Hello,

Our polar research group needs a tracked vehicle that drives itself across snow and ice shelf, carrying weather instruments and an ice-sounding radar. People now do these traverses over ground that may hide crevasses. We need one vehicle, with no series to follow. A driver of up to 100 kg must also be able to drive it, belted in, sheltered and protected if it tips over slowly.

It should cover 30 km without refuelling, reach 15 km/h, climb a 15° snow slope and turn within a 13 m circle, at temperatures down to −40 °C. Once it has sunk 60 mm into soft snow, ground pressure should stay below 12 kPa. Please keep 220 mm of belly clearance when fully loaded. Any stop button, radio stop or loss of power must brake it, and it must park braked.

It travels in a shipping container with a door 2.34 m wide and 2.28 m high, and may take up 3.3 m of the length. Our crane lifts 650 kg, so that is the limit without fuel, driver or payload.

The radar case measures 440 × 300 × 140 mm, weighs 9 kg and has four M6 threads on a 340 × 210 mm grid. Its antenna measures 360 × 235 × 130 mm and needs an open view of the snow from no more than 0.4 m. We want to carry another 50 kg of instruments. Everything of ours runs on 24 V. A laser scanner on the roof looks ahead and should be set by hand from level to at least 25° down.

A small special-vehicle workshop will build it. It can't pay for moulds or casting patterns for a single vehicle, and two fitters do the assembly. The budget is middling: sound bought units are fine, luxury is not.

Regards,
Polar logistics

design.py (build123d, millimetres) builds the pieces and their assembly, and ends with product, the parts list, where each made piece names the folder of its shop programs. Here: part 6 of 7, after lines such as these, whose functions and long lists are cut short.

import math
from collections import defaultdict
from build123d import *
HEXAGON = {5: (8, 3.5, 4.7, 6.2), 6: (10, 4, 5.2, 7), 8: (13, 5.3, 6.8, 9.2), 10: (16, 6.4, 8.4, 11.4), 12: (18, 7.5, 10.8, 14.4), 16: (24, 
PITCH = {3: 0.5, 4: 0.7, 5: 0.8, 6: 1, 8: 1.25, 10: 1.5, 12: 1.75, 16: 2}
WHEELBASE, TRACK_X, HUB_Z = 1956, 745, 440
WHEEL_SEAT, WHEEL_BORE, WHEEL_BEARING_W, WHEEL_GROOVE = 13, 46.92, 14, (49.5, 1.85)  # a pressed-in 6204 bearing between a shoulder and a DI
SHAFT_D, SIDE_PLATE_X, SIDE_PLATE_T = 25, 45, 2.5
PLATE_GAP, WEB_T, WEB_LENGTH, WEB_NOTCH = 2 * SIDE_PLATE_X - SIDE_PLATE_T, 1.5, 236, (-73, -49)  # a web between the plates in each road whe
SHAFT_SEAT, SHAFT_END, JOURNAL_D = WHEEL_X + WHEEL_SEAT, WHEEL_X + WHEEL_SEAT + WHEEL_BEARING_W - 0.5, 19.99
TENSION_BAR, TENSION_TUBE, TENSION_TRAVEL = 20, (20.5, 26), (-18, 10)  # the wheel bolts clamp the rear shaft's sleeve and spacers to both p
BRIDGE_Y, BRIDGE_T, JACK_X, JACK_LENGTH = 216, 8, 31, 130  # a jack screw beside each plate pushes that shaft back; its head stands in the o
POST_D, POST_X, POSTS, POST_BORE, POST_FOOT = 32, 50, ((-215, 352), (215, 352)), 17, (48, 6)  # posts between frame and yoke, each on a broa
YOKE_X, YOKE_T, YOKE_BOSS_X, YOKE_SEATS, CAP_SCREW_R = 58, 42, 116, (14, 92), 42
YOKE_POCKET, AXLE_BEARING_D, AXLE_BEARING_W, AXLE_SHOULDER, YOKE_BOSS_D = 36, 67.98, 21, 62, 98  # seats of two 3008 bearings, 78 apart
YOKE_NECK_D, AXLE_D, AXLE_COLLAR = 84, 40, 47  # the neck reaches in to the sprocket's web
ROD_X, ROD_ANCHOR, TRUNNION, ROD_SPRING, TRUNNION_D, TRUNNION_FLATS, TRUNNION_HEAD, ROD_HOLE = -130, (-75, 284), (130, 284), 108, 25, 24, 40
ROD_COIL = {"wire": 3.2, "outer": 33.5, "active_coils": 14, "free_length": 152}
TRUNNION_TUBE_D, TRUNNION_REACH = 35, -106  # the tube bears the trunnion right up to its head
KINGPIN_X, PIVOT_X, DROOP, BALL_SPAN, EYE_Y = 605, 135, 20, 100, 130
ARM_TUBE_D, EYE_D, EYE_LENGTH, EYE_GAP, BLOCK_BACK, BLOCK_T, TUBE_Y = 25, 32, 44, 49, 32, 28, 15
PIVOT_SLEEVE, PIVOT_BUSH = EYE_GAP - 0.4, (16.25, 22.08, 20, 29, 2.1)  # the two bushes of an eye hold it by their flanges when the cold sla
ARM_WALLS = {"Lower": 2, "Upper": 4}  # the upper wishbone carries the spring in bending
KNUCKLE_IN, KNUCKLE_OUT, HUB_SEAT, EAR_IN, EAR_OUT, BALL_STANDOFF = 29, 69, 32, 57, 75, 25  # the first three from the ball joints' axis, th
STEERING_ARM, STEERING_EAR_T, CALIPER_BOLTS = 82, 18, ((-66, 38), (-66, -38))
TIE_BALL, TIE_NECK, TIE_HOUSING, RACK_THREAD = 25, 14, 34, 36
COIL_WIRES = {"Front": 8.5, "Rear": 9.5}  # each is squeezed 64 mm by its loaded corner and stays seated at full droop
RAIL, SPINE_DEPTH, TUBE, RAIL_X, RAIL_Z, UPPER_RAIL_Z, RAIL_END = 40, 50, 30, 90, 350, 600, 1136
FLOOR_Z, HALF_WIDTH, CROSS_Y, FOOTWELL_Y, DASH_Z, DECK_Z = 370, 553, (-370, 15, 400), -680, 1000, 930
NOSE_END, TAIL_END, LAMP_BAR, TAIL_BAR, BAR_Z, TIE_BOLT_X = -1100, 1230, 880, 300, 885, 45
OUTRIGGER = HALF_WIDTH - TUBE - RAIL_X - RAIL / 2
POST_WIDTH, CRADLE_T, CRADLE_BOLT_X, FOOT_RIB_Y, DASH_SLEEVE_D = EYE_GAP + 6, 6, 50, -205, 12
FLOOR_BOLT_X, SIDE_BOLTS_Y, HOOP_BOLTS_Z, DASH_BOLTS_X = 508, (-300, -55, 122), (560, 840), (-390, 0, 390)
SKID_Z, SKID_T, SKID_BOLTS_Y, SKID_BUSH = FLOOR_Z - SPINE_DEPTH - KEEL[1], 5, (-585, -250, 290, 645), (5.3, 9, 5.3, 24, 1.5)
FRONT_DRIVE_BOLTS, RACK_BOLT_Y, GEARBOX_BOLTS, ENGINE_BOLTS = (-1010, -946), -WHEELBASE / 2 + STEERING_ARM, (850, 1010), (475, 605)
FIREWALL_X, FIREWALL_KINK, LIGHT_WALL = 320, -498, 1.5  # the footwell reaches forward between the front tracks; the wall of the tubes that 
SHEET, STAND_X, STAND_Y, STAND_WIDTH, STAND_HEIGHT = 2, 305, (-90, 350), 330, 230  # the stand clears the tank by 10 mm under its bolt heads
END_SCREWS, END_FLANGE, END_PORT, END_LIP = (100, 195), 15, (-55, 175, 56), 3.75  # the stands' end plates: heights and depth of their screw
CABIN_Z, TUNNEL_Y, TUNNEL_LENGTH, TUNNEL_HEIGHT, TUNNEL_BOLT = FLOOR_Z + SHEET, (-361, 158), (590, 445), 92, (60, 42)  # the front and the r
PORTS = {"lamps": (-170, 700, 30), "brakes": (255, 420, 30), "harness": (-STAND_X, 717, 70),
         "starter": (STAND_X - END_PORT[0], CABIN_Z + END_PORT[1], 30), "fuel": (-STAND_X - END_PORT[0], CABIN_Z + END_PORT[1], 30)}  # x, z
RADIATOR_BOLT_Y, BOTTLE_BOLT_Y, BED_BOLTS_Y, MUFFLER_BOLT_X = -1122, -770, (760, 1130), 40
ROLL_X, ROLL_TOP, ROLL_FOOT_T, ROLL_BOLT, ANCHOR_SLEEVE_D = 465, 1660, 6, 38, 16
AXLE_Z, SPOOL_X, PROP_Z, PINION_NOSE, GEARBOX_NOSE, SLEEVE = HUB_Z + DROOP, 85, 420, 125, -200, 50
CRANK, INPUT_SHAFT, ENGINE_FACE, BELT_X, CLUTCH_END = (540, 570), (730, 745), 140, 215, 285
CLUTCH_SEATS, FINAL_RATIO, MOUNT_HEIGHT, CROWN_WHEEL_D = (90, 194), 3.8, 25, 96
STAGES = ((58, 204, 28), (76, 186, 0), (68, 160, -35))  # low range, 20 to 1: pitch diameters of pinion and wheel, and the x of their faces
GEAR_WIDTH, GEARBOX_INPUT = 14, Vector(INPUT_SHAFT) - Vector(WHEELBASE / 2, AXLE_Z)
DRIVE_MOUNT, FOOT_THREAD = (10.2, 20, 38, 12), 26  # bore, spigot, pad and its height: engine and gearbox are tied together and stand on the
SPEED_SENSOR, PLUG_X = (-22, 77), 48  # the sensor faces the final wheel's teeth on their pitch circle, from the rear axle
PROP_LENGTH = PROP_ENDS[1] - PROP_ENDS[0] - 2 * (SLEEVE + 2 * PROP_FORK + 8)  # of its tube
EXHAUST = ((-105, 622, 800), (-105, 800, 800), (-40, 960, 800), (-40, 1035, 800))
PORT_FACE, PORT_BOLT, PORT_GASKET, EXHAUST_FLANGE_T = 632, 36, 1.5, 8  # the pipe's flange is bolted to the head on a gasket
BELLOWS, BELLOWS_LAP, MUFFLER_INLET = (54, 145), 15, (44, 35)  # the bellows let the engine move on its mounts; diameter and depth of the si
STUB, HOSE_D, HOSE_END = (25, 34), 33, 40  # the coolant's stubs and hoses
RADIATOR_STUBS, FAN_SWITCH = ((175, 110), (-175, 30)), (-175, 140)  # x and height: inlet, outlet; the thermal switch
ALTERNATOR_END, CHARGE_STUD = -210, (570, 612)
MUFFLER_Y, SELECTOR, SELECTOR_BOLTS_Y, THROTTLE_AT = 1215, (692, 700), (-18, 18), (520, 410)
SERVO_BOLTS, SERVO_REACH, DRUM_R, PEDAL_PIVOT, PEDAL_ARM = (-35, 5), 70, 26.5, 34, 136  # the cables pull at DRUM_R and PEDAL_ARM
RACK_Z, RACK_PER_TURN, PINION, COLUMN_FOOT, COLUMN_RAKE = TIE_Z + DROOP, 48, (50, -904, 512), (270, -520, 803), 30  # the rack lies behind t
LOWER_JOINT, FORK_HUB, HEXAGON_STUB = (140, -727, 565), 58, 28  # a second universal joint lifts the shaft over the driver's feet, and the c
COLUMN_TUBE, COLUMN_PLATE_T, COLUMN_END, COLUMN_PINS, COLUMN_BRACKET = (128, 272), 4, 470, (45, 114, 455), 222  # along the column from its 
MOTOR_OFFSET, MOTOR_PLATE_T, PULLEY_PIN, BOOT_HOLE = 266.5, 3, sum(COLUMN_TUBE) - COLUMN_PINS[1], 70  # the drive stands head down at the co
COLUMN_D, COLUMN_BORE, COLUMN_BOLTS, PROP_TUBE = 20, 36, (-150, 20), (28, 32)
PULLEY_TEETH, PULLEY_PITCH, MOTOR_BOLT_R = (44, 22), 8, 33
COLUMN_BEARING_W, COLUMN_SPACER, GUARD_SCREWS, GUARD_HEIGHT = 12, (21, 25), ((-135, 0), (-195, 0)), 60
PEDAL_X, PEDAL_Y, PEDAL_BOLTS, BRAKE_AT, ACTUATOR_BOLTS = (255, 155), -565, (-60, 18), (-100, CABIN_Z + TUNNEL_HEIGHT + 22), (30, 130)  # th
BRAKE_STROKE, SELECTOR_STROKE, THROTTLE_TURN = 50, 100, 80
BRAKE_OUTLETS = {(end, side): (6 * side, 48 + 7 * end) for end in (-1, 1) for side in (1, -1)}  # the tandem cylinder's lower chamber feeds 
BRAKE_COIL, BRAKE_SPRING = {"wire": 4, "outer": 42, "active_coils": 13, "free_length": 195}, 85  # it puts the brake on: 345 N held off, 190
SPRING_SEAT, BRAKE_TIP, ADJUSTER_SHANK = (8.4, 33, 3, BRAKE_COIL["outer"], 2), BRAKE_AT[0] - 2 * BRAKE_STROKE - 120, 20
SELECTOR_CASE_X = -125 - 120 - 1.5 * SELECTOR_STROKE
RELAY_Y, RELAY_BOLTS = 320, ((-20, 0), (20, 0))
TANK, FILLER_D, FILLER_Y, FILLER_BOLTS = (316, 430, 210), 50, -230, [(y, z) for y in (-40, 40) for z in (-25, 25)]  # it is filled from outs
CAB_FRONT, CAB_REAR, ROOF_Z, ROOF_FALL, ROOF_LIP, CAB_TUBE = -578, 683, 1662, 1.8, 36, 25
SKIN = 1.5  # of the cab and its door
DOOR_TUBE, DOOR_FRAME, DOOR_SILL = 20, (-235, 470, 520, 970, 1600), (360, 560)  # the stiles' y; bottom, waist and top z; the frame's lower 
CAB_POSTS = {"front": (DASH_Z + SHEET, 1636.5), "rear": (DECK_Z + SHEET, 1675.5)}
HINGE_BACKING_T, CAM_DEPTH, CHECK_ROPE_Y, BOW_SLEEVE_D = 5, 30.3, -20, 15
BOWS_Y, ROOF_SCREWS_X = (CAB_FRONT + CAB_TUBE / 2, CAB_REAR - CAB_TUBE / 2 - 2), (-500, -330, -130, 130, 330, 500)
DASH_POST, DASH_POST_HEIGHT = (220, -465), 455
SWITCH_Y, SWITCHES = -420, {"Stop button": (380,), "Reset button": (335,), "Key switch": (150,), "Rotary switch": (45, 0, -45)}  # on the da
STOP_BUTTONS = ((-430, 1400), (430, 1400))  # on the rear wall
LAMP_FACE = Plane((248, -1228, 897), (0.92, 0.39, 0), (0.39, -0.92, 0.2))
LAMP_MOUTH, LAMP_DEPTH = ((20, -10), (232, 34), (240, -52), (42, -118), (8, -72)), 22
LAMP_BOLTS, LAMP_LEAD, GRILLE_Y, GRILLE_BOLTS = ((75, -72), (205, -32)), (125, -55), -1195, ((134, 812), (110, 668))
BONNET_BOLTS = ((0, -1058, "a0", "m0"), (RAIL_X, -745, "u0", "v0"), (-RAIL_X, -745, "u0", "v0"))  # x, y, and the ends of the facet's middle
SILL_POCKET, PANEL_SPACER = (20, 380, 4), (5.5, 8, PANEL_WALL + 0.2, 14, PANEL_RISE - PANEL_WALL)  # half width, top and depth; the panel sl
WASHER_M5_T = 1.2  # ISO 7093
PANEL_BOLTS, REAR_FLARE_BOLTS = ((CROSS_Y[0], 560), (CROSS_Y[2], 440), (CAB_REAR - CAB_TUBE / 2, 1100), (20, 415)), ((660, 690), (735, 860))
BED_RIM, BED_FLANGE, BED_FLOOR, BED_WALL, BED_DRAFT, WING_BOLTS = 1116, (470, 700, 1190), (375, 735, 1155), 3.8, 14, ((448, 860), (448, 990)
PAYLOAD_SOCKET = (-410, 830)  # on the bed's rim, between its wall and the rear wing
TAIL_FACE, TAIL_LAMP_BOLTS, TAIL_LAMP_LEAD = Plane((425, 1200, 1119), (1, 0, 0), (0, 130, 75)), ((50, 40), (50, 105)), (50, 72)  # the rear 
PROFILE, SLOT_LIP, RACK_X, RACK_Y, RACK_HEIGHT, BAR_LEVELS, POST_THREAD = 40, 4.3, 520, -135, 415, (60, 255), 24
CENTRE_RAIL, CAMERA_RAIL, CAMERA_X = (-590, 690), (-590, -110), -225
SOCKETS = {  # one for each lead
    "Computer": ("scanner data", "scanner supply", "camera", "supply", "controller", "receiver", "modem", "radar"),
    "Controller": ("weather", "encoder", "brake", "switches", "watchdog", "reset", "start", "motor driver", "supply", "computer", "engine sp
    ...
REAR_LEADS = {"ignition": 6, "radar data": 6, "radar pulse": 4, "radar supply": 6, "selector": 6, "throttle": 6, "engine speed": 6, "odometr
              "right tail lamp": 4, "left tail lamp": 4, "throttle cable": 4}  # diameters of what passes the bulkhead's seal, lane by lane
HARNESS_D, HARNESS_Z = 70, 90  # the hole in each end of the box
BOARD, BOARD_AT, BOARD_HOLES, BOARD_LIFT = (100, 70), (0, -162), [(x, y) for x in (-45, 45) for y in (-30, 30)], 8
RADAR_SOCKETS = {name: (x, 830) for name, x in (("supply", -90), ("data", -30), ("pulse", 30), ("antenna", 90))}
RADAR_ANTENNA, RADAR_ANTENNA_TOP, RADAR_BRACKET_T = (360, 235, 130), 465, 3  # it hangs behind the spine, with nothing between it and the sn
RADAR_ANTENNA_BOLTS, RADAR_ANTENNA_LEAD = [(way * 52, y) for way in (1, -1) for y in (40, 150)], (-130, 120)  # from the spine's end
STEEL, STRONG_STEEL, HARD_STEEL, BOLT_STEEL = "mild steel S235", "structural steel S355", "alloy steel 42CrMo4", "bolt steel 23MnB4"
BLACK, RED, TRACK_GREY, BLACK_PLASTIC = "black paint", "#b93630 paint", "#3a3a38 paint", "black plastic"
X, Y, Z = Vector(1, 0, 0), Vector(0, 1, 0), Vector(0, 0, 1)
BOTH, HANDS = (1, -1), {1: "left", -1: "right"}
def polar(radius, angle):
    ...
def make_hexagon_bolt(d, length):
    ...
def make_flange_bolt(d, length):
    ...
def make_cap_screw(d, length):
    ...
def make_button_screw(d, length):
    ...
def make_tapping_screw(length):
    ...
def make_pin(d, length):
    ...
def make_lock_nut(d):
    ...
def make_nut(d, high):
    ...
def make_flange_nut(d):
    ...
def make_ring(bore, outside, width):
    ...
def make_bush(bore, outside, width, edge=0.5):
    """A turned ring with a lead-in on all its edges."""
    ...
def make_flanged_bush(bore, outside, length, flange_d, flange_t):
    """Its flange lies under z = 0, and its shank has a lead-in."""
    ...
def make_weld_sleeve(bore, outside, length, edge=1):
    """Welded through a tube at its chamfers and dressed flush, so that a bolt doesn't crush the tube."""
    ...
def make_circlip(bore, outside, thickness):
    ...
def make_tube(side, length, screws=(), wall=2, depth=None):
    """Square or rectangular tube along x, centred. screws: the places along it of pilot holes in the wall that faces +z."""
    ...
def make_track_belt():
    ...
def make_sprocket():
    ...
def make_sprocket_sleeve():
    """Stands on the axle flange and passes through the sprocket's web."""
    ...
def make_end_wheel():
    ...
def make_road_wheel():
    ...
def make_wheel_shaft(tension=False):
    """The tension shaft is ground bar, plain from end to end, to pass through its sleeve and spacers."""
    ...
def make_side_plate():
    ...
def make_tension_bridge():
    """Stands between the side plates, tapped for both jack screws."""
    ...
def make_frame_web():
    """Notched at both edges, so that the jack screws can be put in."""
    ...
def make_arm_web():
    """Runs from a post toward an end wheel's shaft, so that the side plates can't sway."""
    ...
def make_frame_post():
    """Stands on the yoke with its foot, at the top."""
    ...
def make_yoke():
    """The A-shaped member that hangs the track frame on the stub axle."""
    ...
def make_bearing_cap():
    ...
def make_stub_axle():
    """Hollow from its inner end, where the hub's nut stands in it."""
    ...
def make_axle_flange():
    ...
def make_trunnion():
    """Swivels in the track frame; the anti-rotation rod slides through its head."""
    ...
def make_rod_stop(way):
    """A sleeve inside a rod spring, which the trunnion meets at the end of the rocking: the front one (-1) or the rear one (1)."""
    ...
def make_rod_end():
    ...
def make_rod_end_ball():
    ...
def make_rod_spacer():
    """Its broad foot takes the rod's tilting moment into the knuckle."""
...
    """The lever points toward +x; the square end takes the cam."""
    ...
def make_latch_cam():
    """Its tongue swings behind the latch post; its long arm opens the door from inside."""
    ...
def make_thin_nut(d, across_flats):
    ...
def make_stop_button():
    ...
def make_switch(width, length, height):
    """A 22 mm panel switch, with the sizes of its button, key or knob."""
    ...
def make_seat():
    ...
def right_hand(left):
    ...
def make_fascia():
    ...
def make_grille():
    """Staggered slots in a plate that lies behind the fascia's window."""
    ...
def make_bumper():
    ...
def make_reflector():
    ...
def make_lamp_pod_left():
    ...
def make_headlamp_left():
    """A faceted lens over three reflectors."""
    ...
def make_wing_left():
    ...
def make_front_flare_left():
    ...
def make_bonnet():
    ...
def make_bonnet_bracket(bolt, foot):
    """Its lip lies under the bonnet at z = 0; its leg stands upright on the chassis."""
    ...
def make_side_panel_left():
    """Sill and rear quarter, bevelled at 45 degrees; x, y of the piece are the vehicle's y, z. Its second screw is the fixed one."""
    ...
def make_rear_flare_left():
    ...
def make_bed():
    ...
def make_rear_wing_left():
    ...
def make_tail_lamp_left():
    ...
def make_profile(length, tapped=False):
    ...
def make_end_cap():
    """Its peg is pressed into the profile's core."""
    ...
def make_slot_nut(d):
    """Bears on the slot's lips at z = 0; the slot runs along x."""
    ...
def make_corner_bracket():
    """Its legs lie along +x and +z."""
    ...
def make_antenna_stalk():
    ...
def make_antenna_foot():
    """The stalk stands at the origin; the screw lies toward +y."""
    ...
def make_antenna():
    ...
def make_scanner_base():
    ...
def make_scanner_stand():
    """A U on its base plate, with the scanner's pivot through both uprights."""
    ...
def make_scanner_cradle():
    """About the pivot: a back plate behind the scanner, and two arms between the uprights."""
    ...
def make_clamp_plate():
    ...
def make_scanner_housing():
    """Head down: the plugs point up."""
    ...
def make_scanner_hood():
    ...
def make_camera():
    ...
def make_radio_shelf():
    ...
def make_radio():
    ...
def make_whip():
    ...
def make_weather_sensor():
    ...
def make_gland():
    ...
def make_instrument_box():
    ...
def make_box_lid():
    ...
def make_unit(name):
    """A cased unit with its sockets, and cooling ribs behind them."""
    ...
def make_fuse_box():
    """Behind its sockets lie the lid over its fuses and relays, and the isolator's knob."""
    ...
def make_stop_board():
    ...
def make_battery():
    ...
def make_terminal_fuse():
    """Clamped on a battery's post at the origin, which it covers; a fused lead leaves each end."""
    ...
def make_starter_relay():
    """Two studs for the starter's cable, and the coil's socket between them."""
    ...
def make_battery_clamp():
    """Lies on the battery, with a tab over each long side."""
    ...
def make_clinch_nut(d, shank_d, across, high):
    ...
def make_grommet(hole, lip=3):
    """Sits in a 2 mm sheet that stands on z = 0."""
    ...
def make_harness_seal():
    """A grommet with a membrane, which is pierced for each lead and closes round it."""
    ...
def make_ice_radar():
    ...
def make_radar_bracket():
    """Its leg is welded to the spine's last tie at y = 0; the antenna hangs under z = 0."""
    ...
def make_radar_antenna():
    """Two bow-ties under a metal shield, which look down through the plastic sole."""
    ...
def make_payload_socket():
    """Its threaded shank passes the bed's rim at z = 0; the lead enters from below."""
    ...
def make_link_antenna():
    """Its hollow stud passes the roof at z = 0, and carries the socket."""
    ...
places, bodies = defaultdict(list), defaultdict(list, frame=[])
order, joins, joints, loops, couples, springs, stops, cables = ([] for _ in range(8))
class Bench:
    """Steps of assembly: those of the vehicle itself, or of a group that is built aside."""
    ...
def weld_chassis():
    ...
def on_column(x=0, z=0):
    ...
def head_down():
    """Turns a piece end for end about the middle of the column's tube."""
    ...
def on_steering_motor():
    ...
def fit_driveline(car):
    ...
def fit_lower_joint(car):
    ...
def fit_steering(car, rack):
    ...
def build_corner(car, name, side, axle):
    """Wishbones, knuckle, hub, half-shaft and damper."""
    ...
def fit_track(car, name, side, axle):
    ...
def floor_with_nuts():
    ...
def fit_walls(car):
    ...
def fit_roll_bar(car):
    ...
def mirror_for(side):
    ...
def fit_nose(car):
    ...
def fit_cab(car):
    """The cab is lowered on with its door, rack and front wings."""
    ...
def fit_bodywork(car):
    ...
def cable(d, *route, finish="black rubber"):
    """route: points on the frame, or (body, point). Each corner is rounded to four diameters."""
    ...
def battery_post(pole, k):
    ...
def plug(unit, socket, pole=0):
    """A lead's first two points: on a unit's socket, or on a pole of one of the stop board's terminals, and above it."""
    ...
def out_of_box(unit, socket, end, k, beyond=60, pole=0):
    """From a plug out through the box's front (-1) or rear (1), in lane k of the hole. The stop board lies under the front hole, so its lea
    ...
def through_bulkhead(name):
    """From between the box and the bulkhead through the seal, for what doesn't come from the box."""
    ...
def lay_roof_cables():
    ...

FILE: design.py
def lay_harness():
    board = lambda terminal, pole=0: ("Stop board", terminal, pole)
    for a, b, d in ((("Converter", "out"), ("Contactor", "in"), 9), (("Contactor", "out"), ("Motor driver", "supply"), 9), (("Instrument converter", "out"), ("Fuse strip", "in"), 6),
                    (("Fuse strip", "computer"), ("Computer", "supply"), 5), (("Fuse strip", "heater"), ("Heater", "supply"), 4), (("Fuse strip", "controller"), ("Controller", "supply"), 4),
                    (("Controller", "computer"), ("Computer", "controller"), 4), (("Controller", "motor driver"), ("Motor driver", "controller"), 4), (("Satellite receiver", "computer"), ("Computer", "receiver"), 4),
                    (("Modem", "computer"), ("Computer", "modem"), 4), (("Contactor", "coil"), board("drives"), 4), (("Modem", "stop board"), board("radio"), 4),
                    (("Controller", "watchdog"), board("watchdog"), 4), *((("Controller", terminal), board(terminal, -1), 4) for terminal in ("reset", "start"))):
        cable(d, *plug(*a), *plug(*b)[::-1])
    front = lambda k, unit, socket, pole=0: out_of_box(unit, socket, -1, k, pole=pole)
    rear = lambda name, unit, socket, pole=0: (REAR_LEADS[name], *out_of_box(unit, socket, 1, list(REAR_LEADS).index(name), 90, pole))
    fused = lambda socket: plug("Fuse box", socket)
    for d, socket, lead in ((12, "drives", front(22, "Converter", "in")), (9, "instruments", front(10, "Instrument converter", "in")), (5, "stop board", front(11, *board("supply")))):
        cable(d, *lead[:-1], (lead[-1].X, fused(socket)[0].Y, lead[-1].Z), *fused(socket)[::-1])

    post = lambda pole, k, y: battery_post(pole, k) + (0, y, 8)
    ahead = lambda u, v: [(STAND_X + END_PORT[0] + u, y, CABIN_Z + END_PORT[1] + v) for y in (STAND_Y[0] + 8, STAND_Y[0] - 50)]
    (x, z, _), relay = PORTS["starter"], lambda u, z=0: Vector(STAND_X + u, RELAY_Y, CABIN_Z + 62 + z)
    for pole, socket, finish in ((1, "plus", "red rubber"), (-1, "minus", "black rubber")):
        near, far = (12, -42) if pole > 0 else (7, -7)
        cable(9, post(pole, 0, near), post(pole, 1, far), finish=finish)
        cable(9, post(pole, 0, far), *ahead(6 * pole, 10), (-60, -170 + 6 * pole, 590), *fused(socket)[::-1], finish=finish)
        start = [relay(20), relay(20, 60), (x + 5, RELAY_Y - 8, z)] if pole > 0 else [post(pole, 1, near), post(pole, 1, 90) + Z * 6, (x - 5, RELAY_Y + 8, z)]
        cable(8, *start, (x + 5 * pole, 420, z), (150, 405, 650 + 6 * pole), (100, 400, 688 + 6 * pole), (50, 418, 688 + 6 * pole), finish=finish)  # the starter, and the engine's earth
    cable(8, post(1, 1, 12), post(1, 1, 80), relay(-20, 120), relay(-20), finish="red rubber")
    live = relay(-20, -5) - X * 6  # the charging lead shares the relay's unswitched stud with the battery's
    cable(9, live, live - X * 65, live + (-65, -14, 75), (x - 60, RELAY_Y - 16, z - 7.4), (x, RELAY_Y - 8, z - 7.4), (x, 430, z - 7.4), (100, 406, 520), (-200, 406, 560), (-265, 470, 590), (-265, *CHARGE_STUD), (ALTERNATOR_END - 12, *CHARGE_STUD), finish="red rubber")
    cable(4, *front(0, *board("starter")), (-100, -200, 640), *ahead(0, -6)[::-1], (STAND_X, -40, CABIN_Z + 200), relay(0, 138), relay(0))
    motor, encoder = on_steering_motor() * Pos(0, 0, COLUMN_TUBE[1] - 170), on_column() * head_down() * Pos(0, 0, COLUMN_TUBE[0] - 14)
    cable(8, *front(15, "Motor driver", "steering"), *((motor * Pos(0, v, 0)).position for v in (160, 52)))
    cable(5, *front(16, "Controller", "encoder"), *((encoder * Pos(*c, 0)).position for c in ((-450, 80), (0, 80), (0, 48))))
    for k, lead in enumerate((fused("brake"), front(12, *board("brake")), front(13, "Controller", "brake"))):  # the brake's supply, clutch and CAN
        y = BRAKE_AT[0] - 60 + 10 * k
        cable(5, *lead, (-120, -230 + 20 * k, 625), (0, y, 625), (0, y, BRAKE_AT[1] + 62))

    switch = lambda x, depth: [(x, SWITCH_Y, DASH_Z + SHEET - z) for z in (depth, 40)]
    (stop,), (reset,), (key,), (gear, mode, lamps) = SWITCHES.values()
    under_dash = lambda x, k: [(min(x, FIREWALL_X - 60), SWITCH_Y - 130 - 6 * k, DASH_Z - 62), *switch(x, 58)]  # in front of the steering drive
    cable(4, *under_dash(stop - 5, -7)[::-1], *under_dash(key + 6, -7))
    for k, (x, lead) in enumerate(((key + 2, front(14, *board("buttons", 1))), (key - 2, front(17, *board("start", 1))), (key - 6, fused("key")), (reset, front(20, *board("reset", 1))),
                                   (gear + 5, front(21, "Controller", "switches")), (lamps, fused("lamp switch")))):
        cable(4, *lead, (-200 + 6 * k, SWITCH_Y - 130 - 6 * k, DASH_Z - 62), *under_dash(x, k))
    cable(4, *switch(gear - 5, 58)[::-1], *switch(mode, 58))
    wall, top = FOOTWELL_Y + RAIL / 2, UPPER_RAIL_Z + RAIL / 2
    for k, socket in enumerate(SOCKETS["Fuse box"][:4]):
        (u, v), s = polar(5, 90 * k), (1, -1, 0, 0)[k]
        way = [*fused(socket), *((PORTS["lamps"][0] + u, wall + y, PORTS["lamps"][1] + v) for y in (75, -50)), (-120, wall - 75, 840 + v), (50 * s + u, -880, 830 + v)]
        lamp = [(50 * s, -1018, 830), (290 * s, -1035, 835), *(mirror_for(s)(LAMP_FACE.from_local_coords((*LAMP_LEAD, -depth))) for depth in (70, LAMP_DEPTH))]
        fan = [(0, -950, top + 118), (0, RADIATOR_BOLT_Y + 112, top + 118)]
        thermal = [(FAN_SWITCH[0], RADIATOR_BOLT_Y + y, top + FAN_SWITCH[1]) for y in (200, 72)]
        cable(5, *way, *(lamp, lamp, fan, thermal)[k])

    cable(*rear("throttle", "Motor driver", "throttle"), (-320, 470, 560), (-200, THROTTLE_AT[0] - 85, 440), (-200, THROTTLE_AT[0] - 20, 425))
    cable(*rear("selector", "Motor driver", "selector"), (-345, 470, 690), (SELECTOR_CASE_X - 12, 600, SELECTOR[1] - 10), (SELECTOR_CASE_X - 12, SELECTOR[0] - 22, SELECTOR[1]))
    cable(*rear("ignition", *board("ignition")), (-230, 480, 700), (-125, CRANK[0], 715))
    cable(*rear("engine speed", "Controller", "engine speed"), (-250, 490, 660), (-245, CRANK[0] - 15, 610), (ALTERNATOR_END, CRANK[0] - 15, 610))
    y, z = WHEELBASE / 2 + SPEED_SENSOR[0], AXLE_Z + SPEED_SENSOR[1]
    cable(*rear("odometry", "Controller", "odometry"), (-290, 480, 650), (-290, 650, 630), (-90, 740, 550), (-90, y - 70, 550), (-125, y - 30, z), (-125, y, z), (-92, y, z))
    on_radar = lambda socket: [(*RADAR_SOCKETS[socket], DECK_Z + BED_WALL + z) for z in (228, 158)]
    for k, (name, unit) in enumerate((("supply", "Fuse strip"), ("data", "Computer"), ("pulse", "Satellite receiver"))):
        x = -200 + 8 * k
        cable(*rear(f"radar {name}", unit, "radar"), (x, 428, 870), (x, 692, 900), (x, 692, 1145), *on_radar(name))
    antenna = Vector(0, RAIL_END, RADAR_ANTENNA_TOP + 18) + RADAR_ANTENNA_LEAD
    cable(8, *on_radar("antenna")[::-1], (-270, 1205, 1160), (-270, 1205, 620), antenna + Z * 80, antenna)  # twin coaxial
    cable(*rear("payload supply", "Fuse strip", "payload"), (-330, 428, 890), (-330, 520, 912), (PAYLOAD_SOCKET[0], 700, 912), (*PAYLOAD_SOCKET, 912), (*PAYLOAD_SOCKET, BED_RIM - 24))
    for s, hand in HANDS.items():
        name, lamp = f"{hand} tail lamp", [mirror_for(s)(TAIL_FACE.from_local_coords((*TAIL_LAMP_LEAD, -depth))) for depth in (45, 0)]
        cable(REAR_LEADS[name], *fused(name), (-118, -150, 520 + 3 * s), (-118, 360, 520 + 3 * s), (-160, 360, 640), *through_bulkhead(name),
              (-225, 428, 760), (-225, 428, 882), *[(260, 428, 882)] * (s > 0), (260 * s, 520, 915), (260 * s, 1130, 915), (420 * s, 1190, 915), *lamp)
    (x, z), back = STOP_BUTTONS[0], CAB_REAR + SKIN - 40
    cable(5, (x, back, z + 4), (x, back - 35, z + 4), (-x, back - 35, z + 4), (-x, back, z + 4))
    cable(5, *out_of_box("Stop board", "buttons", 1, 22, 24, -1), (x, 364, 970), (x, back - 45, 970), (x, back - 45, z - 4), (x, back, z - 4))


def lay_hoses(corners):
    x, y, loop, z = PEDAL_X[0], PEDAL_Y + 22, PEDAL_Y - 83, CABIN_Z + PEDAL_PIVOT + PEDAL_ARM
    cable(5, ("brake", (0, BRAKE_TIP, BRAKE_AT[1])), (0, loop + 33, BRAKE_AT[1]), (60, loop, z + 12), (x, loop, z), ("brake pedal", (x, y, z)), finish="grey plastic")
    drum, (u, v, _) = Vector(-238, THROTTLE_AT[0] - DRUM_R, THROTTLE_AT[1] + 10), PORTS["starter"]
    # The servo pulls the throttle pedal, and the pedal's own cable opens the throttle.
    cable(4, ("throttle", drum), drum + Z * 115, *through_bulkhead("throttle cable")[::-1], (-100, 362, 500), (-100, loop + 63, 500), (60, loop + 9, z - 6), (PEDAL_X[1], loop + 9, z), ("throttle pedal", (PEDAL_X[1], y, z)))
    cable(4, (PEDAL_X[1] - 28, PEDAL_Y - 50, CABIN_Z + 8), (92, PEDAL_Y - 50, CABIN_Z + 8), (92, 300, CABIN_Z + 8), (115, 362, CABIN_Z + 70), (u, 362, v + 8), (u, 404, v + 8), (u - 20, 404, 745), (-130, 404, 745), (-195, CRANK[0], 715), (-195, CRANK[0], CRANK[1] + 206))
    from_tank = lambda u, v: [(PORTS["fuel"][0] + u, y, PORTS["fuel"][1] + v) for y in (STAND_Y[1] - 5, 425)]
    cable(8, *from_tank(5, 0), (-190, 430, 720), (-120, 430, 790), (-100, CRANK[0] - 72, 800))  # fuel
    cable(6, *from_tank(-5, 5), (-400, 430, 620), (-450, 430, 620), (-450, 430, 380))  # the tank breathes outside the cab
    cable(5, *from_tank(-5, -5), (-215, 462, 515), (-170, 462, 515))  # the engine's controller feeds the fuel pump
    x = RADIATOR_STUBS[1][0]
    cable(7, (x, RADIATOR_BOLT_Y + 62, 825), (x, RADIATOR_BOLT_Y + 100, 825), (x - 15, RADIATOR_BOLT_Y + 108, 710), (x - 15, -900, 710), (-30, -880, 770), (-30, BOTTLE_BOLT_Y - 45, 770))  # overflow
    ends, under = [[root + way * run for run in (HOSE_END, reach)] for (root, way), reach in zip(coolant_ports(), (190, 190, 215, 144))], SKID_Z + 19
    for s, radiator, engine, rise in ((1, ends[0], ends[2], [(150, 500, under), (345, 505, 450)]), (-1, ends[1], ends[3], [])):  # the coolant runs under the floor, over the skid plate
        cable(HOSE_D, *radiator, (250 * s, -760, 560), (190 * s, -745, under), (150 * s, -480, under), *rise, *engine[::-1])
    for name, side, axle in corners:  # two brake circuits
        (u, v), wall = BRAKE_OUTLETS[math.copysign(1, axle), side], FOOTWELL_Y + RAIL / 2
        on = lambda body, x, y, z: (f"{name} {body}", (side * x, axle + y, z))
        start = [(PEDAL_X[0] + u, y, CABIN_Z + v) for y in (PEDAL_Y - 76, wall - 50)]
        run = [(side * 58, wall - 60, 470), (side * 58, -790, 565), (side * 58, axle - 75, 550)] if axle < 0 else [(side * 30, wall - 50, 448), (side * 30, 410, 448), (side * 90, 450, 410), (side * 90, 700, 410), (side * 90, axle - 75, 520)]
        slack = [on("knuckle", *p) for p in ((550, -95, 505), (550, -98, 395), (470, -104, 395), (470, -110, HUB_Z), (KINGPIN_X + KNUCKLE_IN - 8, -110, HUB_Z))]  # a free loop for steering and travel
        cable(5, *start, *run, on("upper wishbone", 220, -75, 515), on("upper wishbone", 420, -70, 505), *slack)


def assemble():
    car = Bench()
    chassis = weld_chassis()
    order.extend(chassis.steps)
    car.fit(floor_with_nuts(), turn={"at": (0, FOOTWELL_Y + RAIL / 2, CABIN_Z), "axis": X, "angle": 40}, path=[(0, *polar(1400, 40))])
    car.fasten("Tapping screw 4.8x13", Z, *((*c, CABIN_Z) for c in floor_bolts()))
    rack = fit_driveline(car)
    corners = [(f"{end} {hand}", side, way * WHEELBASE / 2) for end, way in (("front", -1), ("rear", 1)) for side, hand in HANDS.items()]
    for corner in corners:
        build_corner(car, *corner)
    fit_lower_joint(car)
    fit_walls(car)
    fit_steering(car, rack)
    fit_roll_bar(car)
    fit_nose(car)
    fit_cab(car)
    fit_bodywork(car)
    for corner in corners:
        fit_track(car, *corner)
    lay_roof_cables()
    lay_harness()
    lay_hoses(corners)


def show():
    level = {joint["name"]: 0 for joint in joints if joint["name"].endswith(("suspension", "rocking"))}
    ridge = lambda corner, way: {f"{corner} suspension": 12, f"{corner} rocking": way * 12}
    moves = [({"gear selector": 40, "throttle": 60, "scanner tilt": 12}, 0.6), ({"drive": 180, "steering": 30}, 1.1), ({"drive": 360, "steering": -30}, 1.3),
             ({"drive": 500, "steering": 0, **ridge("front left", -1)}, 1), ({"drive": 640, **ridge("front right", -1), **ridge("rear left", 1)}, 1),
             ({"drive": 720, "throttle": 0, "brake": BRAKE_STROKE, "scanner tilt": 0}, 1)]
    return [{"move": {**level, **move}, "seconds": seconds} for move, seconds in moves]


def copies(piece, part):
    return [place * part for place in places[piece]]


def made(folder, material, finish, **more):
    return {"folder": folder, "material": material, "finish": finish, **more}


def bought(name, finish=None, material=None, grams=None, threads=None, **more):
    return {"bought": name, **{key: value for key, value in (("finish", finish), ("material", material), ("grams", grams), ("threads", threads)) if value}, **more}


def thread(d, start, end, male=False, pitch=None):
    return {"male": male, "d": d, "pitch": pitch or PITCH[d], "from": start, "to": end}


def tapped(d, spots, low, high):
    return [thread(d, (*spot, low), (*spot, high)) for spot in spots]


def gearbox_threads():
    (iy, iz), (sy, sz) = [(y - WHEELBASE / 2, z - AXLE_Z) for y, z in (INPUT_SHAFT, SELECTOR)]
    return [*(thread(6, (-62, sy + y, sz - 55), (-46, sy + y, sz - 55)) for y in SELECTOR_BOLTS_Y), *(thread(6, (ENGINE_FACE, iy, iz + s * 36), (ENGINE_FACE - 16, iy, iz + s * 36)) for s in BOTH),
            *(thread(10, *hole) for hole in tie_holes("gearbox", (WHEELBASE / 2, AXLE_Z))), thread(12, (-62, *SPEED_SENSOR), (STAGES[2][2], *SPEED_SENSOR), pitch=1)]


def engine_threads():
    foot, (y, z) = FLOOR_Z + CRADLE_T - CRANK[1], (THROTTLE_AT[0] - CRANK[0], THROTTLE_AT[1] - CRANK[1] + SERVO_REACH)
    return [*tapped(10, [(s * CRADLE_BOLT_X, y - CRANK[0]) for y in ENGINE_BOLTS for s in BOTH], foot, foot + FOOT_THREAD), *(thread(10, *hole) for hole in tie_holes("engine", CRANK)),
            *(thread(6, (ENGINE_FACE, 0, s * 50), (ENGINE_FACE - 16, 0, s * 50)) for s in BOTH), *(thread(6, (-170, y + s * 20, z), (-154, y + s * 20, z)) for s in BOTH),
            *(thread(8, *((EXHAUST[0][0], PORT_FACE - CRANK[0] - depth, EXHAUST[0][2] - CRANK[1] + s * PORT_BOLT) for depth in (0, 20))) for s in BOTH)]


def lamp_threads(face, bolts, side):
    point = lambda c, depth: (p := face.from_local_coords((*c, depth))) + X * (side - 1) * p.X
    return [thread(5, point(c, 0), point(c, 11)) for c in bolts]


if __name__ == "__main__":
    assemble()
    assembly = Compound(children=[
        *copies("Spine rail", make_tube(RAIL, 2 * RAIL_END, depth=SPINE_DEPTH)),  # Spine rail
        *copies("Keel", make_keel()),  # Keel
        *copies("Spine tie", make_tube(RAIL, 2 * RAIL_X - RAIL)),  # Spine tie
        *copies("End tie", make_end_tie()),  # End tie
        *copies("Outrigger", make_tube(TUBE, OUTRIGGER, [FLOOR_BOLT_X - HALF_WIDTH + TUBE + OUTRIGGER / 2])),  # Outrigger
        *copies("Side rail", make_side_rail()),  # Side rail
        *copies("Front hoop post", make_tube(TUBE, DASH_Z - TUBE - FLOOR_Z, [PANEL_BOLTS[0][1] - (DASH_Z - TUBE + FLOOR_Z) / 2])),  # Front hoop post
        *copies("Rear hoop post", make_tube(TUBE, DECK_Z - TUBE - FLOOR_Z, [PANEL_BOLTS[1][1] - (DECK_Z - TUBE + FLOOR_Z) / 2])),  # Rear hoop post
        *copies("Footwell post", make_tube(RAIL, DASH_Z - FLOOR_Z, [z - (DASH_Z + FLOOR_Z) / 2 for z in HOOP_BOLTS_Z], LIGHT_WALL)),  # Footwell post
        *copies("Front upper rail", make_tube(RAIL, FOOTWELL_Y - RAIL / 2 + RAIL_END, [y - (FOOTWELL_Y - RAIL / 2 - RAIL_END) / 2 for y in (RADIATOR_BOLT_Y, BOTTLE_BOLT_Y)])),  # Front upper rail
        *copies("Rear upper rail", make_tube(RAIL, 2 * RAIL_END - WHEELBASE)),  # Rear upper rail
        *copies("Hoop tube", make_hoop_tube()),  # Hoop tube
        *copies("Dash tube", make_dash_tube()),  # Dash tube
        *copies("Dash sleeve", make_weld_sleeve(6.6, DASH_SLEEVE_D - 0.2, TUBE)),  # Dash sleeve
        *copies("Dash stay", make_tube(TUBE, CROSS_Y[0] - FOOTWELL_Y - (TUBE + RAIL) / 2, wall=LIGHT_WALL)),  # Dash stay
        *copies("Nose rail", make_tube(TUBE, FOOTWELL_Y - RAIL / 2 - NOSE_END, wall=LIGHT_WALL)),  # Nose rail
        *copies("Bed rail", make_bed_rail()),  # Bed rail
        *copies("Lamp bar", make_lamp_bar()),  # Lamp bar
        *copies("Tail bar", make_tube(TUBE, TAIL_BAR, [-MUFFLER_BOLT_X, MUFFLER_BOLT_X])),  # Tail bar
        *copies("Radar bracket", make_radar_bracket()),  # Radar bracket
        *copies("Anchor sleeve", make_weld_sleeve(10.5, ANCHOR_SLEEVE_D - 0.2, TUBE, 1.5)),  # Anchor sleeve
        *copies("Roll bar", make_tube(TUBE, 2 * ROLL_X + TUBE)),  # Roll bar
        *copies("Roll post", make_roll_post()),  # Roll post
        *copies("Roll stay", make_roll_stay()),  # Roll stay
        *copies("Roll foot", make_roll_foot()),  # Roll foot
        *copies("Stay foot", make_stay_foot()),  # Stay foot
        *copies("Buckle plate", make_buckle_plate()),  # Buckle plate

        *copies("Suspension post", make_suspension_post()),  # Suspension post
        *copies("Damper tower", make_damper_tower()),  # Damper tower
        *copies("Front cradle", make_front_cradle()),  # Front cradle
        *copies("Rear cradle", make_rear_cradle()),  # Rear cradle
        *copies("Pedal tray", make_pedal_tray()),  # Pedal tray
        *copies("Toe lug", make_toe_lug()),  # Toe lug
        *copies("Toe lug right", right_hand(make_toe_lug())),  # Toe lug right
        *copies("Front bonnet bracket", make_bonnet_bracket(BONNET_BOLTS[0], DECK_Z - TUBE)),  # Front bonnet bracket
        *copies("Rear bonnet bracket", make_bonnet_bracket(BONNET_BOLTS[1], DECK_Z)),  # Rear bonnet bracket
        *copies("Column bracket", make_column_bracket()),  # Column bracket
        *copies("Column tube", make_column_tube()),  # Column tube
        *copies("Motor plate", make_motor_plate()),  # Motor plate
        *copies("Floor", make_floor()),  # Floor
        *copies("Firewall", make_firewall()),  # Firewall
        *copies("Bulkhead", make_bulkhead()),  # Bulkhead
        *copies("Hatch", make_hatch()),  # Hatch
        *copies("Dash shelf", make_dash_shelf()),  # Dash shelf
        *copies("Dash skirt", make_dash_skirt()),  # Dash skirt
        *copies("Middle dash skirt", make_middle_dash_skirt()),  # Middle dash skirt
        *copies("Stand", make_stand()),  # Stand
        *copies("Stand end", make_stand_end()),  # Stand end
        *copies("Battery clamp", make_battery_clamp()),  # Battery clamp
        *copies("Tunnel", make_tunnel()),  # Tunnel
        *copies("Front tunnel", make_tunnel(front=True)),  # Front tunnel
        *copies("Battery rod", make_threaded_rod(6, 195)),  # Battery rod
        *copies("Skid plate", make_skid_plate()),  # Skid plate
        *copies("Skid bush", make_flanged_bush(*SKID_BUSH)),  # Skid bush
        *copies("Muffler", make_muffler()),  # Muffler
        *copies("Exhaust gasket", make_exhaust_flange(PORT_GASKET)),  # Exhaust gasket
        *copies("Exhaust bellows", make_exhaust_bellows()),  # Exhaust bellows
        *copies("Exhaust clamp", make_hose_clip(MUFFLER_INLET[0])),  # Exhaust clamp
        *copies("Exhaust pipe", make_exhaust_pipe()),  # Exhaust pipe
        *copies("Exhaust flange", make_exhaust_flange()),  # Exhaust flange
        *copies("Front heat shield", make_heat_shield("Front")),  # Front heat shield
        *copies("Rear heat shield", make_heat_shield("Rear")),  # Rear heat shield
        *copies("Gearbox case", make_gearbox_case()),  # Gearbox case
        *copies("Rear spool", make_spool(STAGES[2][1])),  # Rear spool
        *copies("First layshaft", make_layshaft(0)),  # First layshaft
        *copies("Second layshaft", make_layshaft(1)),  # Second layshaft
        *copies("Gearbox take-off", make_pinion_shaft(GEARBOX_NOSE)),  # Gearbox take-off
        *copies("Gearbox input shaft", make_clutch_shaft(-39, STAGES[0][0], STAGES[0][2], STAGES[0][2] + GEAR_WIDTH)),  # Gearbox input shaft
        *copies("Selector rod", make_selector_rod()),  # Selector rod
        *copies("Speed sensor", make_speed_sensor()),  # Speed sensor
        *copies("Propeller tube", make_ring(*PROP_TUBE, PROP_LENGTH)),  # Propeller tube
        *copies("Weld yoke", make_weld_yoke()),  # Weld yoke
        *copies("Propeller cross", make_prop_cross()),  # Propeller cross
        *copies("Slip yoke", make_slip_yoke()),  # Slip yoke
        *copies("Engine", make_engine()),  # Engine
        *copies("Crankshaft", make_clutch_shaft(-149, 170, -20, 20)),  # Crankshaft
        *copies("Tie plate", make_tie_plate()),  # Tie plate
        *copies("Drive mount", make_drive_mount()),  # Drive mount
        *copies("Rubber mount", make_rubber_mount()),  # Rubber mount
        *copies("Rack housing", make_rack_housing()),  # Rack housing
        *copies("Steering rack", make_steering_rack()),  # Steering rack
        *copies("Rack pinion", make_rack_pinion()),  # Rack pinion
        *copies("Front drive case", make_front_drive_case()),  # Front drive case
        *copies("Front spool", make_spool(CROWN_WHEEL_D)),  # Front spool
        *copies("Front drive pinion", make_pinion_shaft(PINION_NOSE)),  # Front drive pinion
        *copies("Belt case plate", make_belt_case_plate()),  # Belt case plate
        *copies("Drive clutch", make_clutch(CLUTCH_SEATS[0], 170)),  # Drive clutch
        *copies("Driven clutch", make_clutch(CLUTCH_SEATS[1], 232)),  # Driven clutch
        *copies("Drive belt", make_belt(CLUTCH_SEATS, math.dist(CRANK, INPUT_SHAFT), 13, 24)),  # Drive belt
        *copies("Belt cover", make_belt_cover()),  # Belt cover
        *copies("Cable stop", make_cable_stop()),  # Cable stop
        *copies("Cable adjuster", make_cable_adjuster()),  # Cable adjuster
        *copies("Servo plate", make_servo_plate()),  # Servo plate
        *copies("Throttle servo case", make_servo_case()),  # Throttle servo case
        *copies("Throttle drum", make_servo_drum()),  # Throttle drum
        *copies("Airbox", make_airbox()),  # Airbox
        *copies("Selector bracket", make_selector_bracket()),  # Selector bracket
        *copies("Selector actuator case", make_actuator_case(SELECTOR_STROKE)),  # Selector actuator case
        *copies("Selector actuator rod", make_actuator_rod(SELECTOR_STROKE)),  # Selector actuator rod
        *copies("Brake actuator case", make_actuator_case(BRAKE_STROKE)),  # Brake actuator case
        *copies("Brake actuator rod", make_actuator_rod(BRAKE_STROKE)),  # Brake actuator rod
        *copies("Brake spring", make_ring(BRAKE_COIL["outer"] - 2 * BRAKE_COIL["wire"], BRAKE_COIL["outer"], BRAKE_SPRING)),  # Brake spring
        *copies("Spring seat", make_flanged_bush(*SPRING_SEAT)),  # Spring seat
        *copies("Radiator", make_radiator()),  # Radiator
        *copies("Coolant hose end", make_ring(STUB[0] - 0.4, HOSE_D, HOSE_END)),  # Coolant hose end
        *copies("Coolant clip", make_hose_clip(HOSE_D - 0.4)),  # Coolant clip
        *copies("Coolant bottle", make_coolant_bottle()),  # Coolant bottle
        *copies("Steering shaft", make_steering_shaft(math.dist(COLUMN_FOOT, LOWER_JOINT) - FORK_HUB)),  # Steering shaft
        *copies("Steering boot", make_steering_boot()),  # Steering boot
        *copies("Joint cross", make_joint_cross()),  # Joint cross
        *copies("Column fork", make_column_fork()),  # Column fork
        *copies("Pinion fork", make_steering_shaft(math.dist(LOWER_JOINT, PINION) - 52)),  # Pinion fork
        *copies("Lower cross", make_joint_cross()),  # Lower cross
        *copies("Lower fork", make_lower_fork()),  # Lower fork
        *copies("Column bearing outer ring", make_ring(27, 42, COLUMN_BEARING_W)),  # Column bearing outer ring
        *copies("Column bearing inner ring", make_ring(20, 27, COLUMN_BEARING_W)),  # Column bearing inner ring
        *copies("Encoder case", make_encoder_case()),  # Encoder case
        *copies("Encoder hub", make_ring(20, 26, 26)),  # Encoder hub
        *copies("Steering column", make_column()),  # Steering column
        *copies("Pin 6x32", make_pin(6.02, 32)),  # Pin 6x32
        *copies("Column pulley", make_pulley(PULLEY_TEETH[0], 20.05, 0)),  # Column pulley
        *copies("Motor pulley", make_pulley(PULLEY_TEETH[1], 18.05, 6)),  # Motor pulley
        *copies("Steering gearmotor", make_steering_motor()),  # Steering gearmotor
        *copies("Steering gearmotor shaft", make_steering_motor_shaft()),  # Steering gearmotor shaft
        *copies("Steering belt", make_belt([pulley_d(teeth) for teeth in PULLEY_TEETH], MOTOR_OFFSET, 3, 30)),  # Steering belt
        *copies("Column spacer", make_ring(*COLUMN_SPACER, COLUMN_TUBE[1] - COLUMN_TUBE[0] - 2 * COLUMN_BEARING_W)),  # Column spacer
        *copies("Belt guard", make_belt_guard()),  # Belt guard
        *copies("Steering wheel", make_steering_wheel()),  # Steering wheel
        *copies("Knuckle left", make_knuckle_left()),  # Knuckle left
        *copies("Knuckle right", right_hand(make_knuckle_left())),  # Knuckle right
        *copies("Hub bearing outer ring", make_ring(39.2, 55, 32)),  # Hub bearing outer ring
        *copies("Hub bearing inner ring", make_ring(30, 39, 32)),  # Hub bearing inner ring
        *copies("Hub circlip", make_circlip(49, 57.9, 2)),  # Hub circlip
        *copies("Wheel circlip", make_circlip(42.5, 49.4, 1.75)),  # Wheel circlip
        *copies("Ball joint circlip", make_circlip(30.4, 37, 1.5)),  # Ball joint circlip
        *copies("Hub", make_hub()),  # Hub
        *copies("Brake disc", make_brake_disc()),  # Brake disc
        *copies("Brake caliper", make_caliper()),  # Brake caliper
        *copies("Ball joint block", make_ball_joint_block()),  # Ball joint block
        *copies("Lower wishbone tube", make_wishbone_tube(ARM_WALLS["Lower"])),  # Lower wishbone tube
        *copies("Upper wishbone tube", make_wishbone_tube(ARM_WALLS["Upper"])),  # Upper wishbone tube
        *copies("Wishbone eye", make_bush(22, EYE_D, EYE_LENGTH)),  # Wishbone eye
        *copies("Damper plate", make_damper_plate()),  # Damper plate
        *copies("Damper lug", make_damper_lug()),  # Damper lug
        *copies("Pivot bush", make_flanged_bush(*PIVOT_BUSH)),  # Pivot bush
        *copies("Pivot sleeve", make_bush(10.2, 16, PIVOT_SLEEVE, 0.8)),  # Pivot sleeve
        *copies("Ball joint housing", make_ball_joint_housing()),  # Ball joint housing
        *copies("Ball joint stud", make_ball_stud(22, 12, 19, EAR_OUT - EAR_IN)),  # Ball joint stud
        *copies("Inner joint", make_inner_joint()),  # Inner joint
        *copies("Joint cage", make_joint_cage()),  # Joint cage
        *copies("Half-shaft", make_half_shaft()),  # Half-shaft
        *copies("Outer joint", make_outer_joint()),  # Outer joint
        *copies("Tie rod", make_tie_rod()),  # Tie rod
        *copies("Tie rod stud", make_ball_stud(TIE_BALL, TIE_NECK, 22, STEERING_EAR_T)),  # Tie rod stud
        *copies("Front damper body", make_damper_body()),  # Front damper body
        *copies("Front damper rod", make_damper_rod()),  # Front damper rod
        *copies("Front coil spring", make_coil_spring(COIL_WIRES["Front"])),  # Front coil spring
        *copies("Rear damper body", make_damper_body()),  # Rear damper body
        *copies("Rear damper rod", make_damper_rod()),  # Rear damper rod
        *copies("Rear coil spring", make_coil_spring(COIL_WIRES["Rear"])),  # Rear coil spring
        *copies("Stub axle", make_stub_axle()),  # Stub axle
        *copies("Axle flange", make_axle_flange()),  # Axle flange
        *copies("Sprocket", make_sprocket()),  # Sprocket
        *copies("Sprocket sleeve", make_sprocket_sleeve()),  # Sprocket sleeve
        *copies("Side plate", make_side_plate()),  # Side plate
        *copies("Frame web", make_frame_web()),  # Frame web
        *copies("Arm web", make_arm_web()),  # Arm web
        *copies("Tension bridge", make_tension_bridge()),  # Tension bridge
        *copies("Frame post", make_frame_post()),  # Frame post
        *copies("Trunnion tube", make_bush(TRUNNION_D, TRUNNION_TUBE_D, POST_X - TRUNNION_REACH, 1)),  # Trunnion tube
        *copies("Wheel shaft", make_wheel_shaft()),  # Wheel shaft
        *copies("Tension shaft", make_wheel_shaft(tension=True)),  # Tension shaft
        *copies("Tension sleeve", make_bush(*TENSION_TUBE, PLATE_GAP)),  # Tension sleeve
        *copies("Tension spacer", make_bush(*TENSION_TUBE, SHAFT_SEAT - PLATE_GAP / 2 - SIDE_PLATE_T)),  # Tension spacer
        *copies("Trunnion", make_trunnion()),  # Trunnion
        *copies("Rod spacer", make_rod_spacer()),  # Rod spacer
        *copies("End wheel", make_end_wheel()),  # End wheel
        *copies("Road wheel", make_road_wheel()),  # Road wheel
        *copies("Wheel bearing outer ring", make_ring(28.6, 47, WHEEL_BEARING_W)),  # Wheel bearing outer ring
        *copies("Wheel bearing inner ring", make_ring(20, 28.6, WHEEL_BEARING_W)),  # Wheel bearing inner ring
        *copies("Yoke", make_yoke()),  # Yoke
        *copies("Axle bearing outer ring", make_ring(49.2, 68, AXLE_BEARING_W)),  # Axle bearing outer ring
        *copies("Axle bearing inner ring", make_ring(AXLE_D, 49, AXLE_BEARING_W)),  # Axle bearing inner ring
        *copies("Bearing spacer", make_bush(AXLE_D + 0.2, 45, YOKE_SEATS[1] - YOKE_SEATS[0] - AXLE_BEARING_W)),  # Bearing spacer
        *copies("Axle washer", make_bush(12.5, AXLE_COLLAR, 5)),  # Axle washer
        *copies("Bearing cap", make_bearing_cap()),  # Bearing cap
        *copies("Rod end ball", make_rod_end_ball()),  # Rod end ball
        *copies("Rod end", make_rod_end()),  # Rod end
        *copies("Front rod stop", make_rod_stop(-1)),  # Front rod stop
        *copies("Rear rod stop", make_rod_stop(1)),  # Rear rod stop
        *copies("Large washer M10", make_ring(10.5, 30, 2.5)),  # Large washer M10
        *copies("Large washer M8", make_ring(8.4, 24, 2)),  # Large washer M8
        *copies("Large washer M5", make_ring(5.3, 15, WASHER_M5_T)),  # Large washer M5
        *copies("Threaded rod", make_threaded_rod(16, 320)),  # Threaded rod
        *copies("Rod spring", make_ring(ROD_COIL["outer"] - 2 * ROD_COIL["wire"], ROD_COIL["outer"], ROD_SPRING)),  # Rod spring
        *copies("Track belt", make_track_belt()),  # Track belt
        *copies("Clinch nut M6", make_clinch_nut(6, 8.7, 11, 4)),  # Clinch nut M6
        *copies("Brake pedal box", make_pedal_box(True)),  # Brake pedal box
        *copies("Brake pedal", make_pedal()),  # Brake pedal
        *copies("Throttle pedal box", make_pedal_box(False)),  # Throttle pedal box
        *copies("Throttle pedal", make_pedal()),  # Throttle pedal
        *copies("Fuel tank", make_fuel_tank()),  # Fuel tank
        *copies("Filler hose", make_filler_hose()),  # Filler hose
        *copies("Hose clip", make_hose_clip(FILLER_D + 7.6)),  # Hose clip
        *copies("Filler neck", make_filler_neck()),  # Filler neck
        *copies("Battery", make_battery()),  # Battery
        *copies("Terminal fuse", make_terminal_fuse()),  # Terminal fuse
        *copies("Starter relay", make_starter_relay()),  # Starter relay
        *copies("Seat", make_seat()),  # Seat
        *copies("Seat belt", make_seat_belt()),  # Seat belt
        *copies("Belt buckle", make_belt_buckle()),  # Belt buckle
        *copies("Instrument box", make_instrument_box()),  # Instrument box
        *copies("Box lid", make_box_lid()),  # Box lid
        *copies("Large grommet", make_grommet(HARNESS_D)),  # Large grommet
        *copies("Harness seal", make_harness_seal()),  # Harness seal
        *copies("Hatch seal", make_hatch(seal=True)),  # Hatch seal
        *copies("Small grommet", make_grommet(PORTS["fuel"][2])),  # Small grommet
        *copies("Stand grommet", make_grommet(END_PORT[2], END_LIP)),  # Stand grommet
        *copies("Standoff M3x8", make_ring(3, 4.2, BOARD_LIFT)),  # Standoff M3x8
        *copies("Stop board", make_stop_board()),  # Stop board
        *copies("Computer", make_unit("Computer")),  # Computer
        *copies("Controller", make_unit("Controller")),  # Controller
        *copies("Satellite receiver", make_unit("Satellite receiver")),  # Satellite receiver
        *copies("Modem", make_unit("Modem")),  # Modem
        *copies("Converter", make_unit("Converter")),  # Converter
        *copies("Instrument converter", make_unit("Instrument converter")),  # Instrument converter
        *copies("Motor driver", make_unit("Motor driver")),  # Motor driver
        *copies("Fuse box", make_fuse_box()),  # Fuse box
        *copies("Fuse strip", make_unit("Fuse strip")),  # Fuse strip
        *copies("Contactor", make_unit("Contactor")),  # Contactor
        *copies("Heater", make_unit("Heater")),  # Heater
        *copies("Side wall left", make_side_wall(True)),  # Side wall left
        *copies("Side wall right", make_side_wall(False)),  # Side wall right
        *copies("Front wall", make_front_wall()),  # Front wall
        *copies("Rear wall", make_rear_wall()),  # Rear wall
        *copies("Roof", make_roof()),  # Roof
        *copies("Door skin", make_door_skin()),  # Door skin
        *copies("Door jamb", make_door_jamb()),  # Door jamb
        *copies("Door seal", make_door_seal()),  # Door seal
        *copies("Front cab post", make_tube(CAB_TUBE, CAB_POSTS["front"][1] - CAB_POSTS["front"][0])),  # Front cab post
        *copies("Rear cab post", make_tube(CAB_TUBE, CAB_POSTS["rear"][1] - CAB_POSTS["rear"][0], [PANEL_BOLTS[2][1] - sum(CAB_POSTS["rear"]) / 2])),  # Rear cab post
        *copies("Latch post", make_tube(CAB_TUBE, CAB_POSTS["rear"][1] - CAB_POSTS["rear"][0])),  # Latch post
        *copies("Roof bow", make_tube(CAB_TUBE, 2 * HALF_WIDTH, ROOF_SCREWS_X)),  # Roof bow
        *copies("Rack bow", make_rack_bow()),  # Rack bow
        *copies("Bow sleeve", make_weld_sleeve(9, BOW_SLEEVE_D - 0.2, CAB_TUBE)),  # Bow sleeve
        *copies("Hinge stile", make_tube(DOOR_TUBE, DOOR_FRAME[4] - DOOR_FRAME[2] + DOOR_TUBE / 2)),  # Hinge stile
        *copies("Door rail", make_tube(DOOR_TUBE, DOOR_FRAME[1] - DOOR_FRAME[0], [CHECK_ROPE_Y - (DOOR_FRAME[0] + DOOR_FRAME[1] + DOOR_TUBE) / 2])),  # Door rail
        *copies("Latch stile", make_tube(DOOR_TUBE, DOOR_FRAME[4] - DOOR_FRAME[3] - DOOR_TUBE)),  # Latch stile
        *copies("Door sill", make_tube(DOOR_TUBE, DOOR_SILL[0] - DOOR_FRAME[0])),  # Door sill
        *copies("Lower stile", make_tube(DOOR_TUBE, DOOR_FRAME[3] - DOOR_SILL[1] - DOOR_TUBE)),  # Lower stile
        *copies("Windscreen", make_windscreen()),  # Windscreen
        *copies("Kick panel", make_kick_panel()),  # Kick panel
        *copies("Stop button", make_stop_button()),  # Stop button
        *copies("Reset button", make_switch(20, 20, 3)),  # Reset button
        *copies("Key switch", make_switch(3, 22, 28)),  # Key switch
        *copies("Rotary switch", make_switch(8, 26, 16)),  # Rotary switch
        *copies("Stop button nut", make_thin_nut(22, 28)),  # Stop button nut
        *copies("Handle rose", make_handle_rose()),  # Handle rose
        *copies("Handle lever", make_handle_lever()),  # Handle lever
        *copies("Nut M20", make_thin_nut(20, 24)),  # Nut M20
        *copies("Latch cam", make_latch_cam()),  # Latch cam
        *copies("Hinge leaf", make_hinge_leaf(True)),  # Hinge leaf
        *copies("Hinge pin leaf", make_hinge_leaf(False)),  # Hinge pin leaf
        *copies("Door backing plate", make_hinge_backing(3)),  # Door backing plate
        *copies("Wall backing plate", make_hinge_backing(2)),  # Wall backing plate
        *copies("Fascia", make_fascia()),  # Fascia
        *copies("Bumper", make_bumper()),  # Bumper
        *copies("Grille", make_grille()),  # Grille
        *copies("Lamp pod left", make_lamp_pod_left()),  # Lamp pod left
        *copies("Lamp pod right", right_hand(make_lamp_pod_left())),  # Lamp pod right
        *copies("Wing left", make_wing_left()),  # Wing left
        *copies("Wing right", right_hand(make_wing_left())),  # Wing right
        *copies("Front flare left", make_front_flare_left()),  # Front flare left
        *copies("Front flare right", right_hand(make_front_flare_left())),  # Front flare right
        *copies("Rear flare left", make_rear_flare_left()),  # Rear flare left
        *copies("Rear flare right", right_hand(make_rear_flare_left())),  # Rear flare right
        *copies("Rear wing left", make_rear_wing_left()),  # Rear wing left
        *copies("Rear wing right", right_hand(make_rear_wing_left())),  # Rear wing right
        *copies("Headlamp left", make_headlamp_left()),  # Headlamp left
        *copies("Tail lamp left", make_tail_lamp_left()),  # Tail lamp left
        *copies("Side panel left", make_side_panel_left()),  # Side panel left
        *copies("Headlamp right", right_hand(make_headlamp_left())),  # Headlamp right
        *copies("Tail lamp right", right_hand(make_tail_lamp_left())),  # Tail lamp right
        *copies("Side panel right", right_hand(make_side_panel_left())),  # Side panel right
        *copies("Reflector", make_reflector()),  # Reflector
        *copies("Panel spacer", make_flanged_bush(*PANEL_SPACER)),  # Panel spacer
        *copies("Bonnet", make_bonnet()),  # Bonnet
        *copies("Bed", make_bed()),  # Bed
        *copies("Ice radar", make_ice_radar()),  # Ice radar
        *copies("Radar antenna", make_radar_antenna()),  # Radar antenna
        *copies("Payload socket", make_payload_socket()),  # Payload socket
        *copies("Centre rail", make_profile(CENTRE_RAIL[1] - CENTRE_RAIL[0])),  # Centre rail
        *copies("Camera rail", make_profile(CAMERA_RAIL[1] - CAMERA_RAIL[0])),  # Camera rail
        *copies("Rack bar", make_profile(2 * RACK_X - PROFILE)),  # Rack bar
        *copies("Rack post", make_profile(RACK_HEIGHT, tapped=True)),  # Rack post
        *copies("Dash post", make_profile(DASH_POST_HEIGHT, tapped=True)),  # Dash post
        *copies("Cab pillar", make_profile(CAB_POSTS["front"][1] - CAB_POSTS["front"][0])),  # Cab pillar
        *copies("Wave washer", make_ring(8.4, 16, 0.5)),  # Wave washer
        *copies("Slot nut M6", make_slot_nut(6)),  # Slot nut M6
        *copies("Slot nut M8", make_slot_nut(8)),  # Slot nut M8
        *copies("Corner bracket", make_corner_bracket()),  # Corner bracket
        *copies("End cap", make_end_cap()),  # End cap
        *copies("Antenna stalk", make_antenna_stalk()),  # Antenna stalk
        *copies("Antenna foot", make_antenna_foot()),  # Antenna foot
        *copies("Antenna", make_antenna()),  # Antenna
        *copies("Link antenna", make_link_antenna()),  # Link antenna
        *copies("Camera", make_camera()),  # Camera
        *copies("Radio shelf", make_radio_shelf()),  # Radio shelf
        *copies("Radio", make_radio()),  # Radio
        *copies("Whip", make_whip()),  # Whip
        *copies("Weather sensor", make_weather_sensor()),  # Weather sensor
        *copies("Scanner stand", make_scanner_stand()),  # Scanner stand
        *copies("Scanner base", make_scanner_base()),  # Scanner base
        *copies("Scanner cradle", make_scanner_cradle()),  # Scanner cradle
        *copies("Clamp plate", make_clamp_plate()),  # Clamp plate
        *copies("Scanner housing", make_scanner_housing()),  # Scanner housing
        *copies("Scanner hood", make_scanner_hood()),  # Scanner hood
        *copies("Cable gland", make_gland()),  # Cable gland
        *copies("Tapping screw 4.8x13", make_tapping_screw(13)),  # Tapping screw 4.8x13
        *copies("Flange bolt M10x20", make_flange_bolt(10, 20)),  # Flange bolt M10x20
        *copies("Flange bolt M8x16", make_flange_bolt(8, 16)),  # Flange bolt M8x16
        *copies("Cap screw M6x16", make_cap_screw(6, 16)),  # Cap screw M6x16
        *copies("Cap screw M6x20", make_cap_screw(6, 20)),  # Cap screw M6x20
        *copies("Flange bolt M10x25", make_flange_bolt(10, 25)),  # Flange bolt M10x25
        *copies("Button screw M5x10", make_button_screw(5, 10)),  # Button screw M5x10
        *copies("Lock nut M8", make_lock_nut(8)),  # Lock nut M8
        *copies("Button screw M6x12", make_button_screw(6, 12)),  # Button screw M6x12
        *copies("Button screw M6x10", make_button_screw(6, 10)),  # Button screw M6x10
        *copies("Bolt M10x35", make_hexagon_bolt(10, 35)),  # Bolt M10x35
        *copies("Flange bolt M8x25", make_flange_bolt(8, 25)),  # Flange bolt M8x25
        *copies("Lock nut M12", make_lock_nut(12)),  # Lock nut M12
        *copies("Flange nut M16", make_flange_nut(16)),  # Flange nut M16
        *copies("Lock nut M10", make_lock_nut(10)),  # Lock nut M10
        *copies("Bolt M10x70", make_hexagon_bolt(10, 70)),  # Bolt M10x70
        *copies("Bolt M10x55", make_hexagon_bolt(10, 55)),  # Bolt M10x55
        *copies("Bolt M10x50", make_hexagon_bolt(10, 50)),  # Bolt M10x50
        *copies("Tapping screw 4.8x16", make_tapping_screw(16)),  # Tapping screw 4.8x16
        *copies("Bolt M6x45", make_hexagon_bolt(6, 45)),  # Bolt M6x45
        *copies("Lock nut M6", make_lock_nut(6)),  # Lock nut M6
        *copies("Cap screw M3x8", make_cap_screw(3, 8)),  # Cap screw M3x8
        *copies("Button screw M4x10", make_button_screw(4, 10)),  # Button screw M4x10
        *copies("Button screw M5x12", make_button_screw(5, 12)),  # Button screw M5x12
        *copies("Lock nut M5", make_lock_nut(5)),  # Lock nut M5
        *copies("Cap screw M6x14", make_cap_screw(6, 14)),  # Cap screw M6x14
        *copies("Flange bolt M8x45", make_flange_bolt(8, 45)),  # Flange bolt M8x45
        *copies("Cap screw M8x30", make_cap_screw(8, 30)),  # Cap screw M8x30
        *copies("Cap screw M5x16", make_cap_screw(5, 16)),  # Cap screw M5x16
        *copies("Tapping screw 4.8x25", make_tapping_screw(25)),  # Tapping screw 4.8x25
        *copies("Button screw M5x16", make_button_screw(5, 16)),  # Button screw M5x16
        *copies("Flange bolt M8x65", make_flange_bolt(8, 65)),  # Flange bolt M8x65
        *copies("Bolt M10x130", make_hexagon_bolt(10, JACK_LENGTH)),  # Bolt M10x130
        *copies("Nut M10", make_nut(10, HEXAGON[10][2])),  # Nut M10
        *copies("Thin nut M16", make_nut(16, 8)),  # Thin nut M16
        *copies("Cap screw M16x130", make_cap_screw(16, 130)),  # Cap screw M16x130
        *copies("Flange bolt M12x25", make_flange_bolt(12, 25)),  # Flange bolt M12x25
        *copies("Bolt M16x65", make_hexagon_bolt(16, 65)),  # Bolt M16x65
    ])

    product = {
        "name": "Polar tracked autonomous vehicle",
        "yearly": 1,

        "pieces": {
            "Spine rail": made("spine_rail", STRONG_STEEL, BLACK),
            "Keel": made("keel", STRONG_STEEL, BLACK),
            "Spine tie": made("spine_tie", STRONG_STEEL, BLACK),
            "End tie": made("end_tie", STRONG_STEEL, BLACK),
            "Outrigger": made("outrigger", STRONG_STEEL, BLACK),
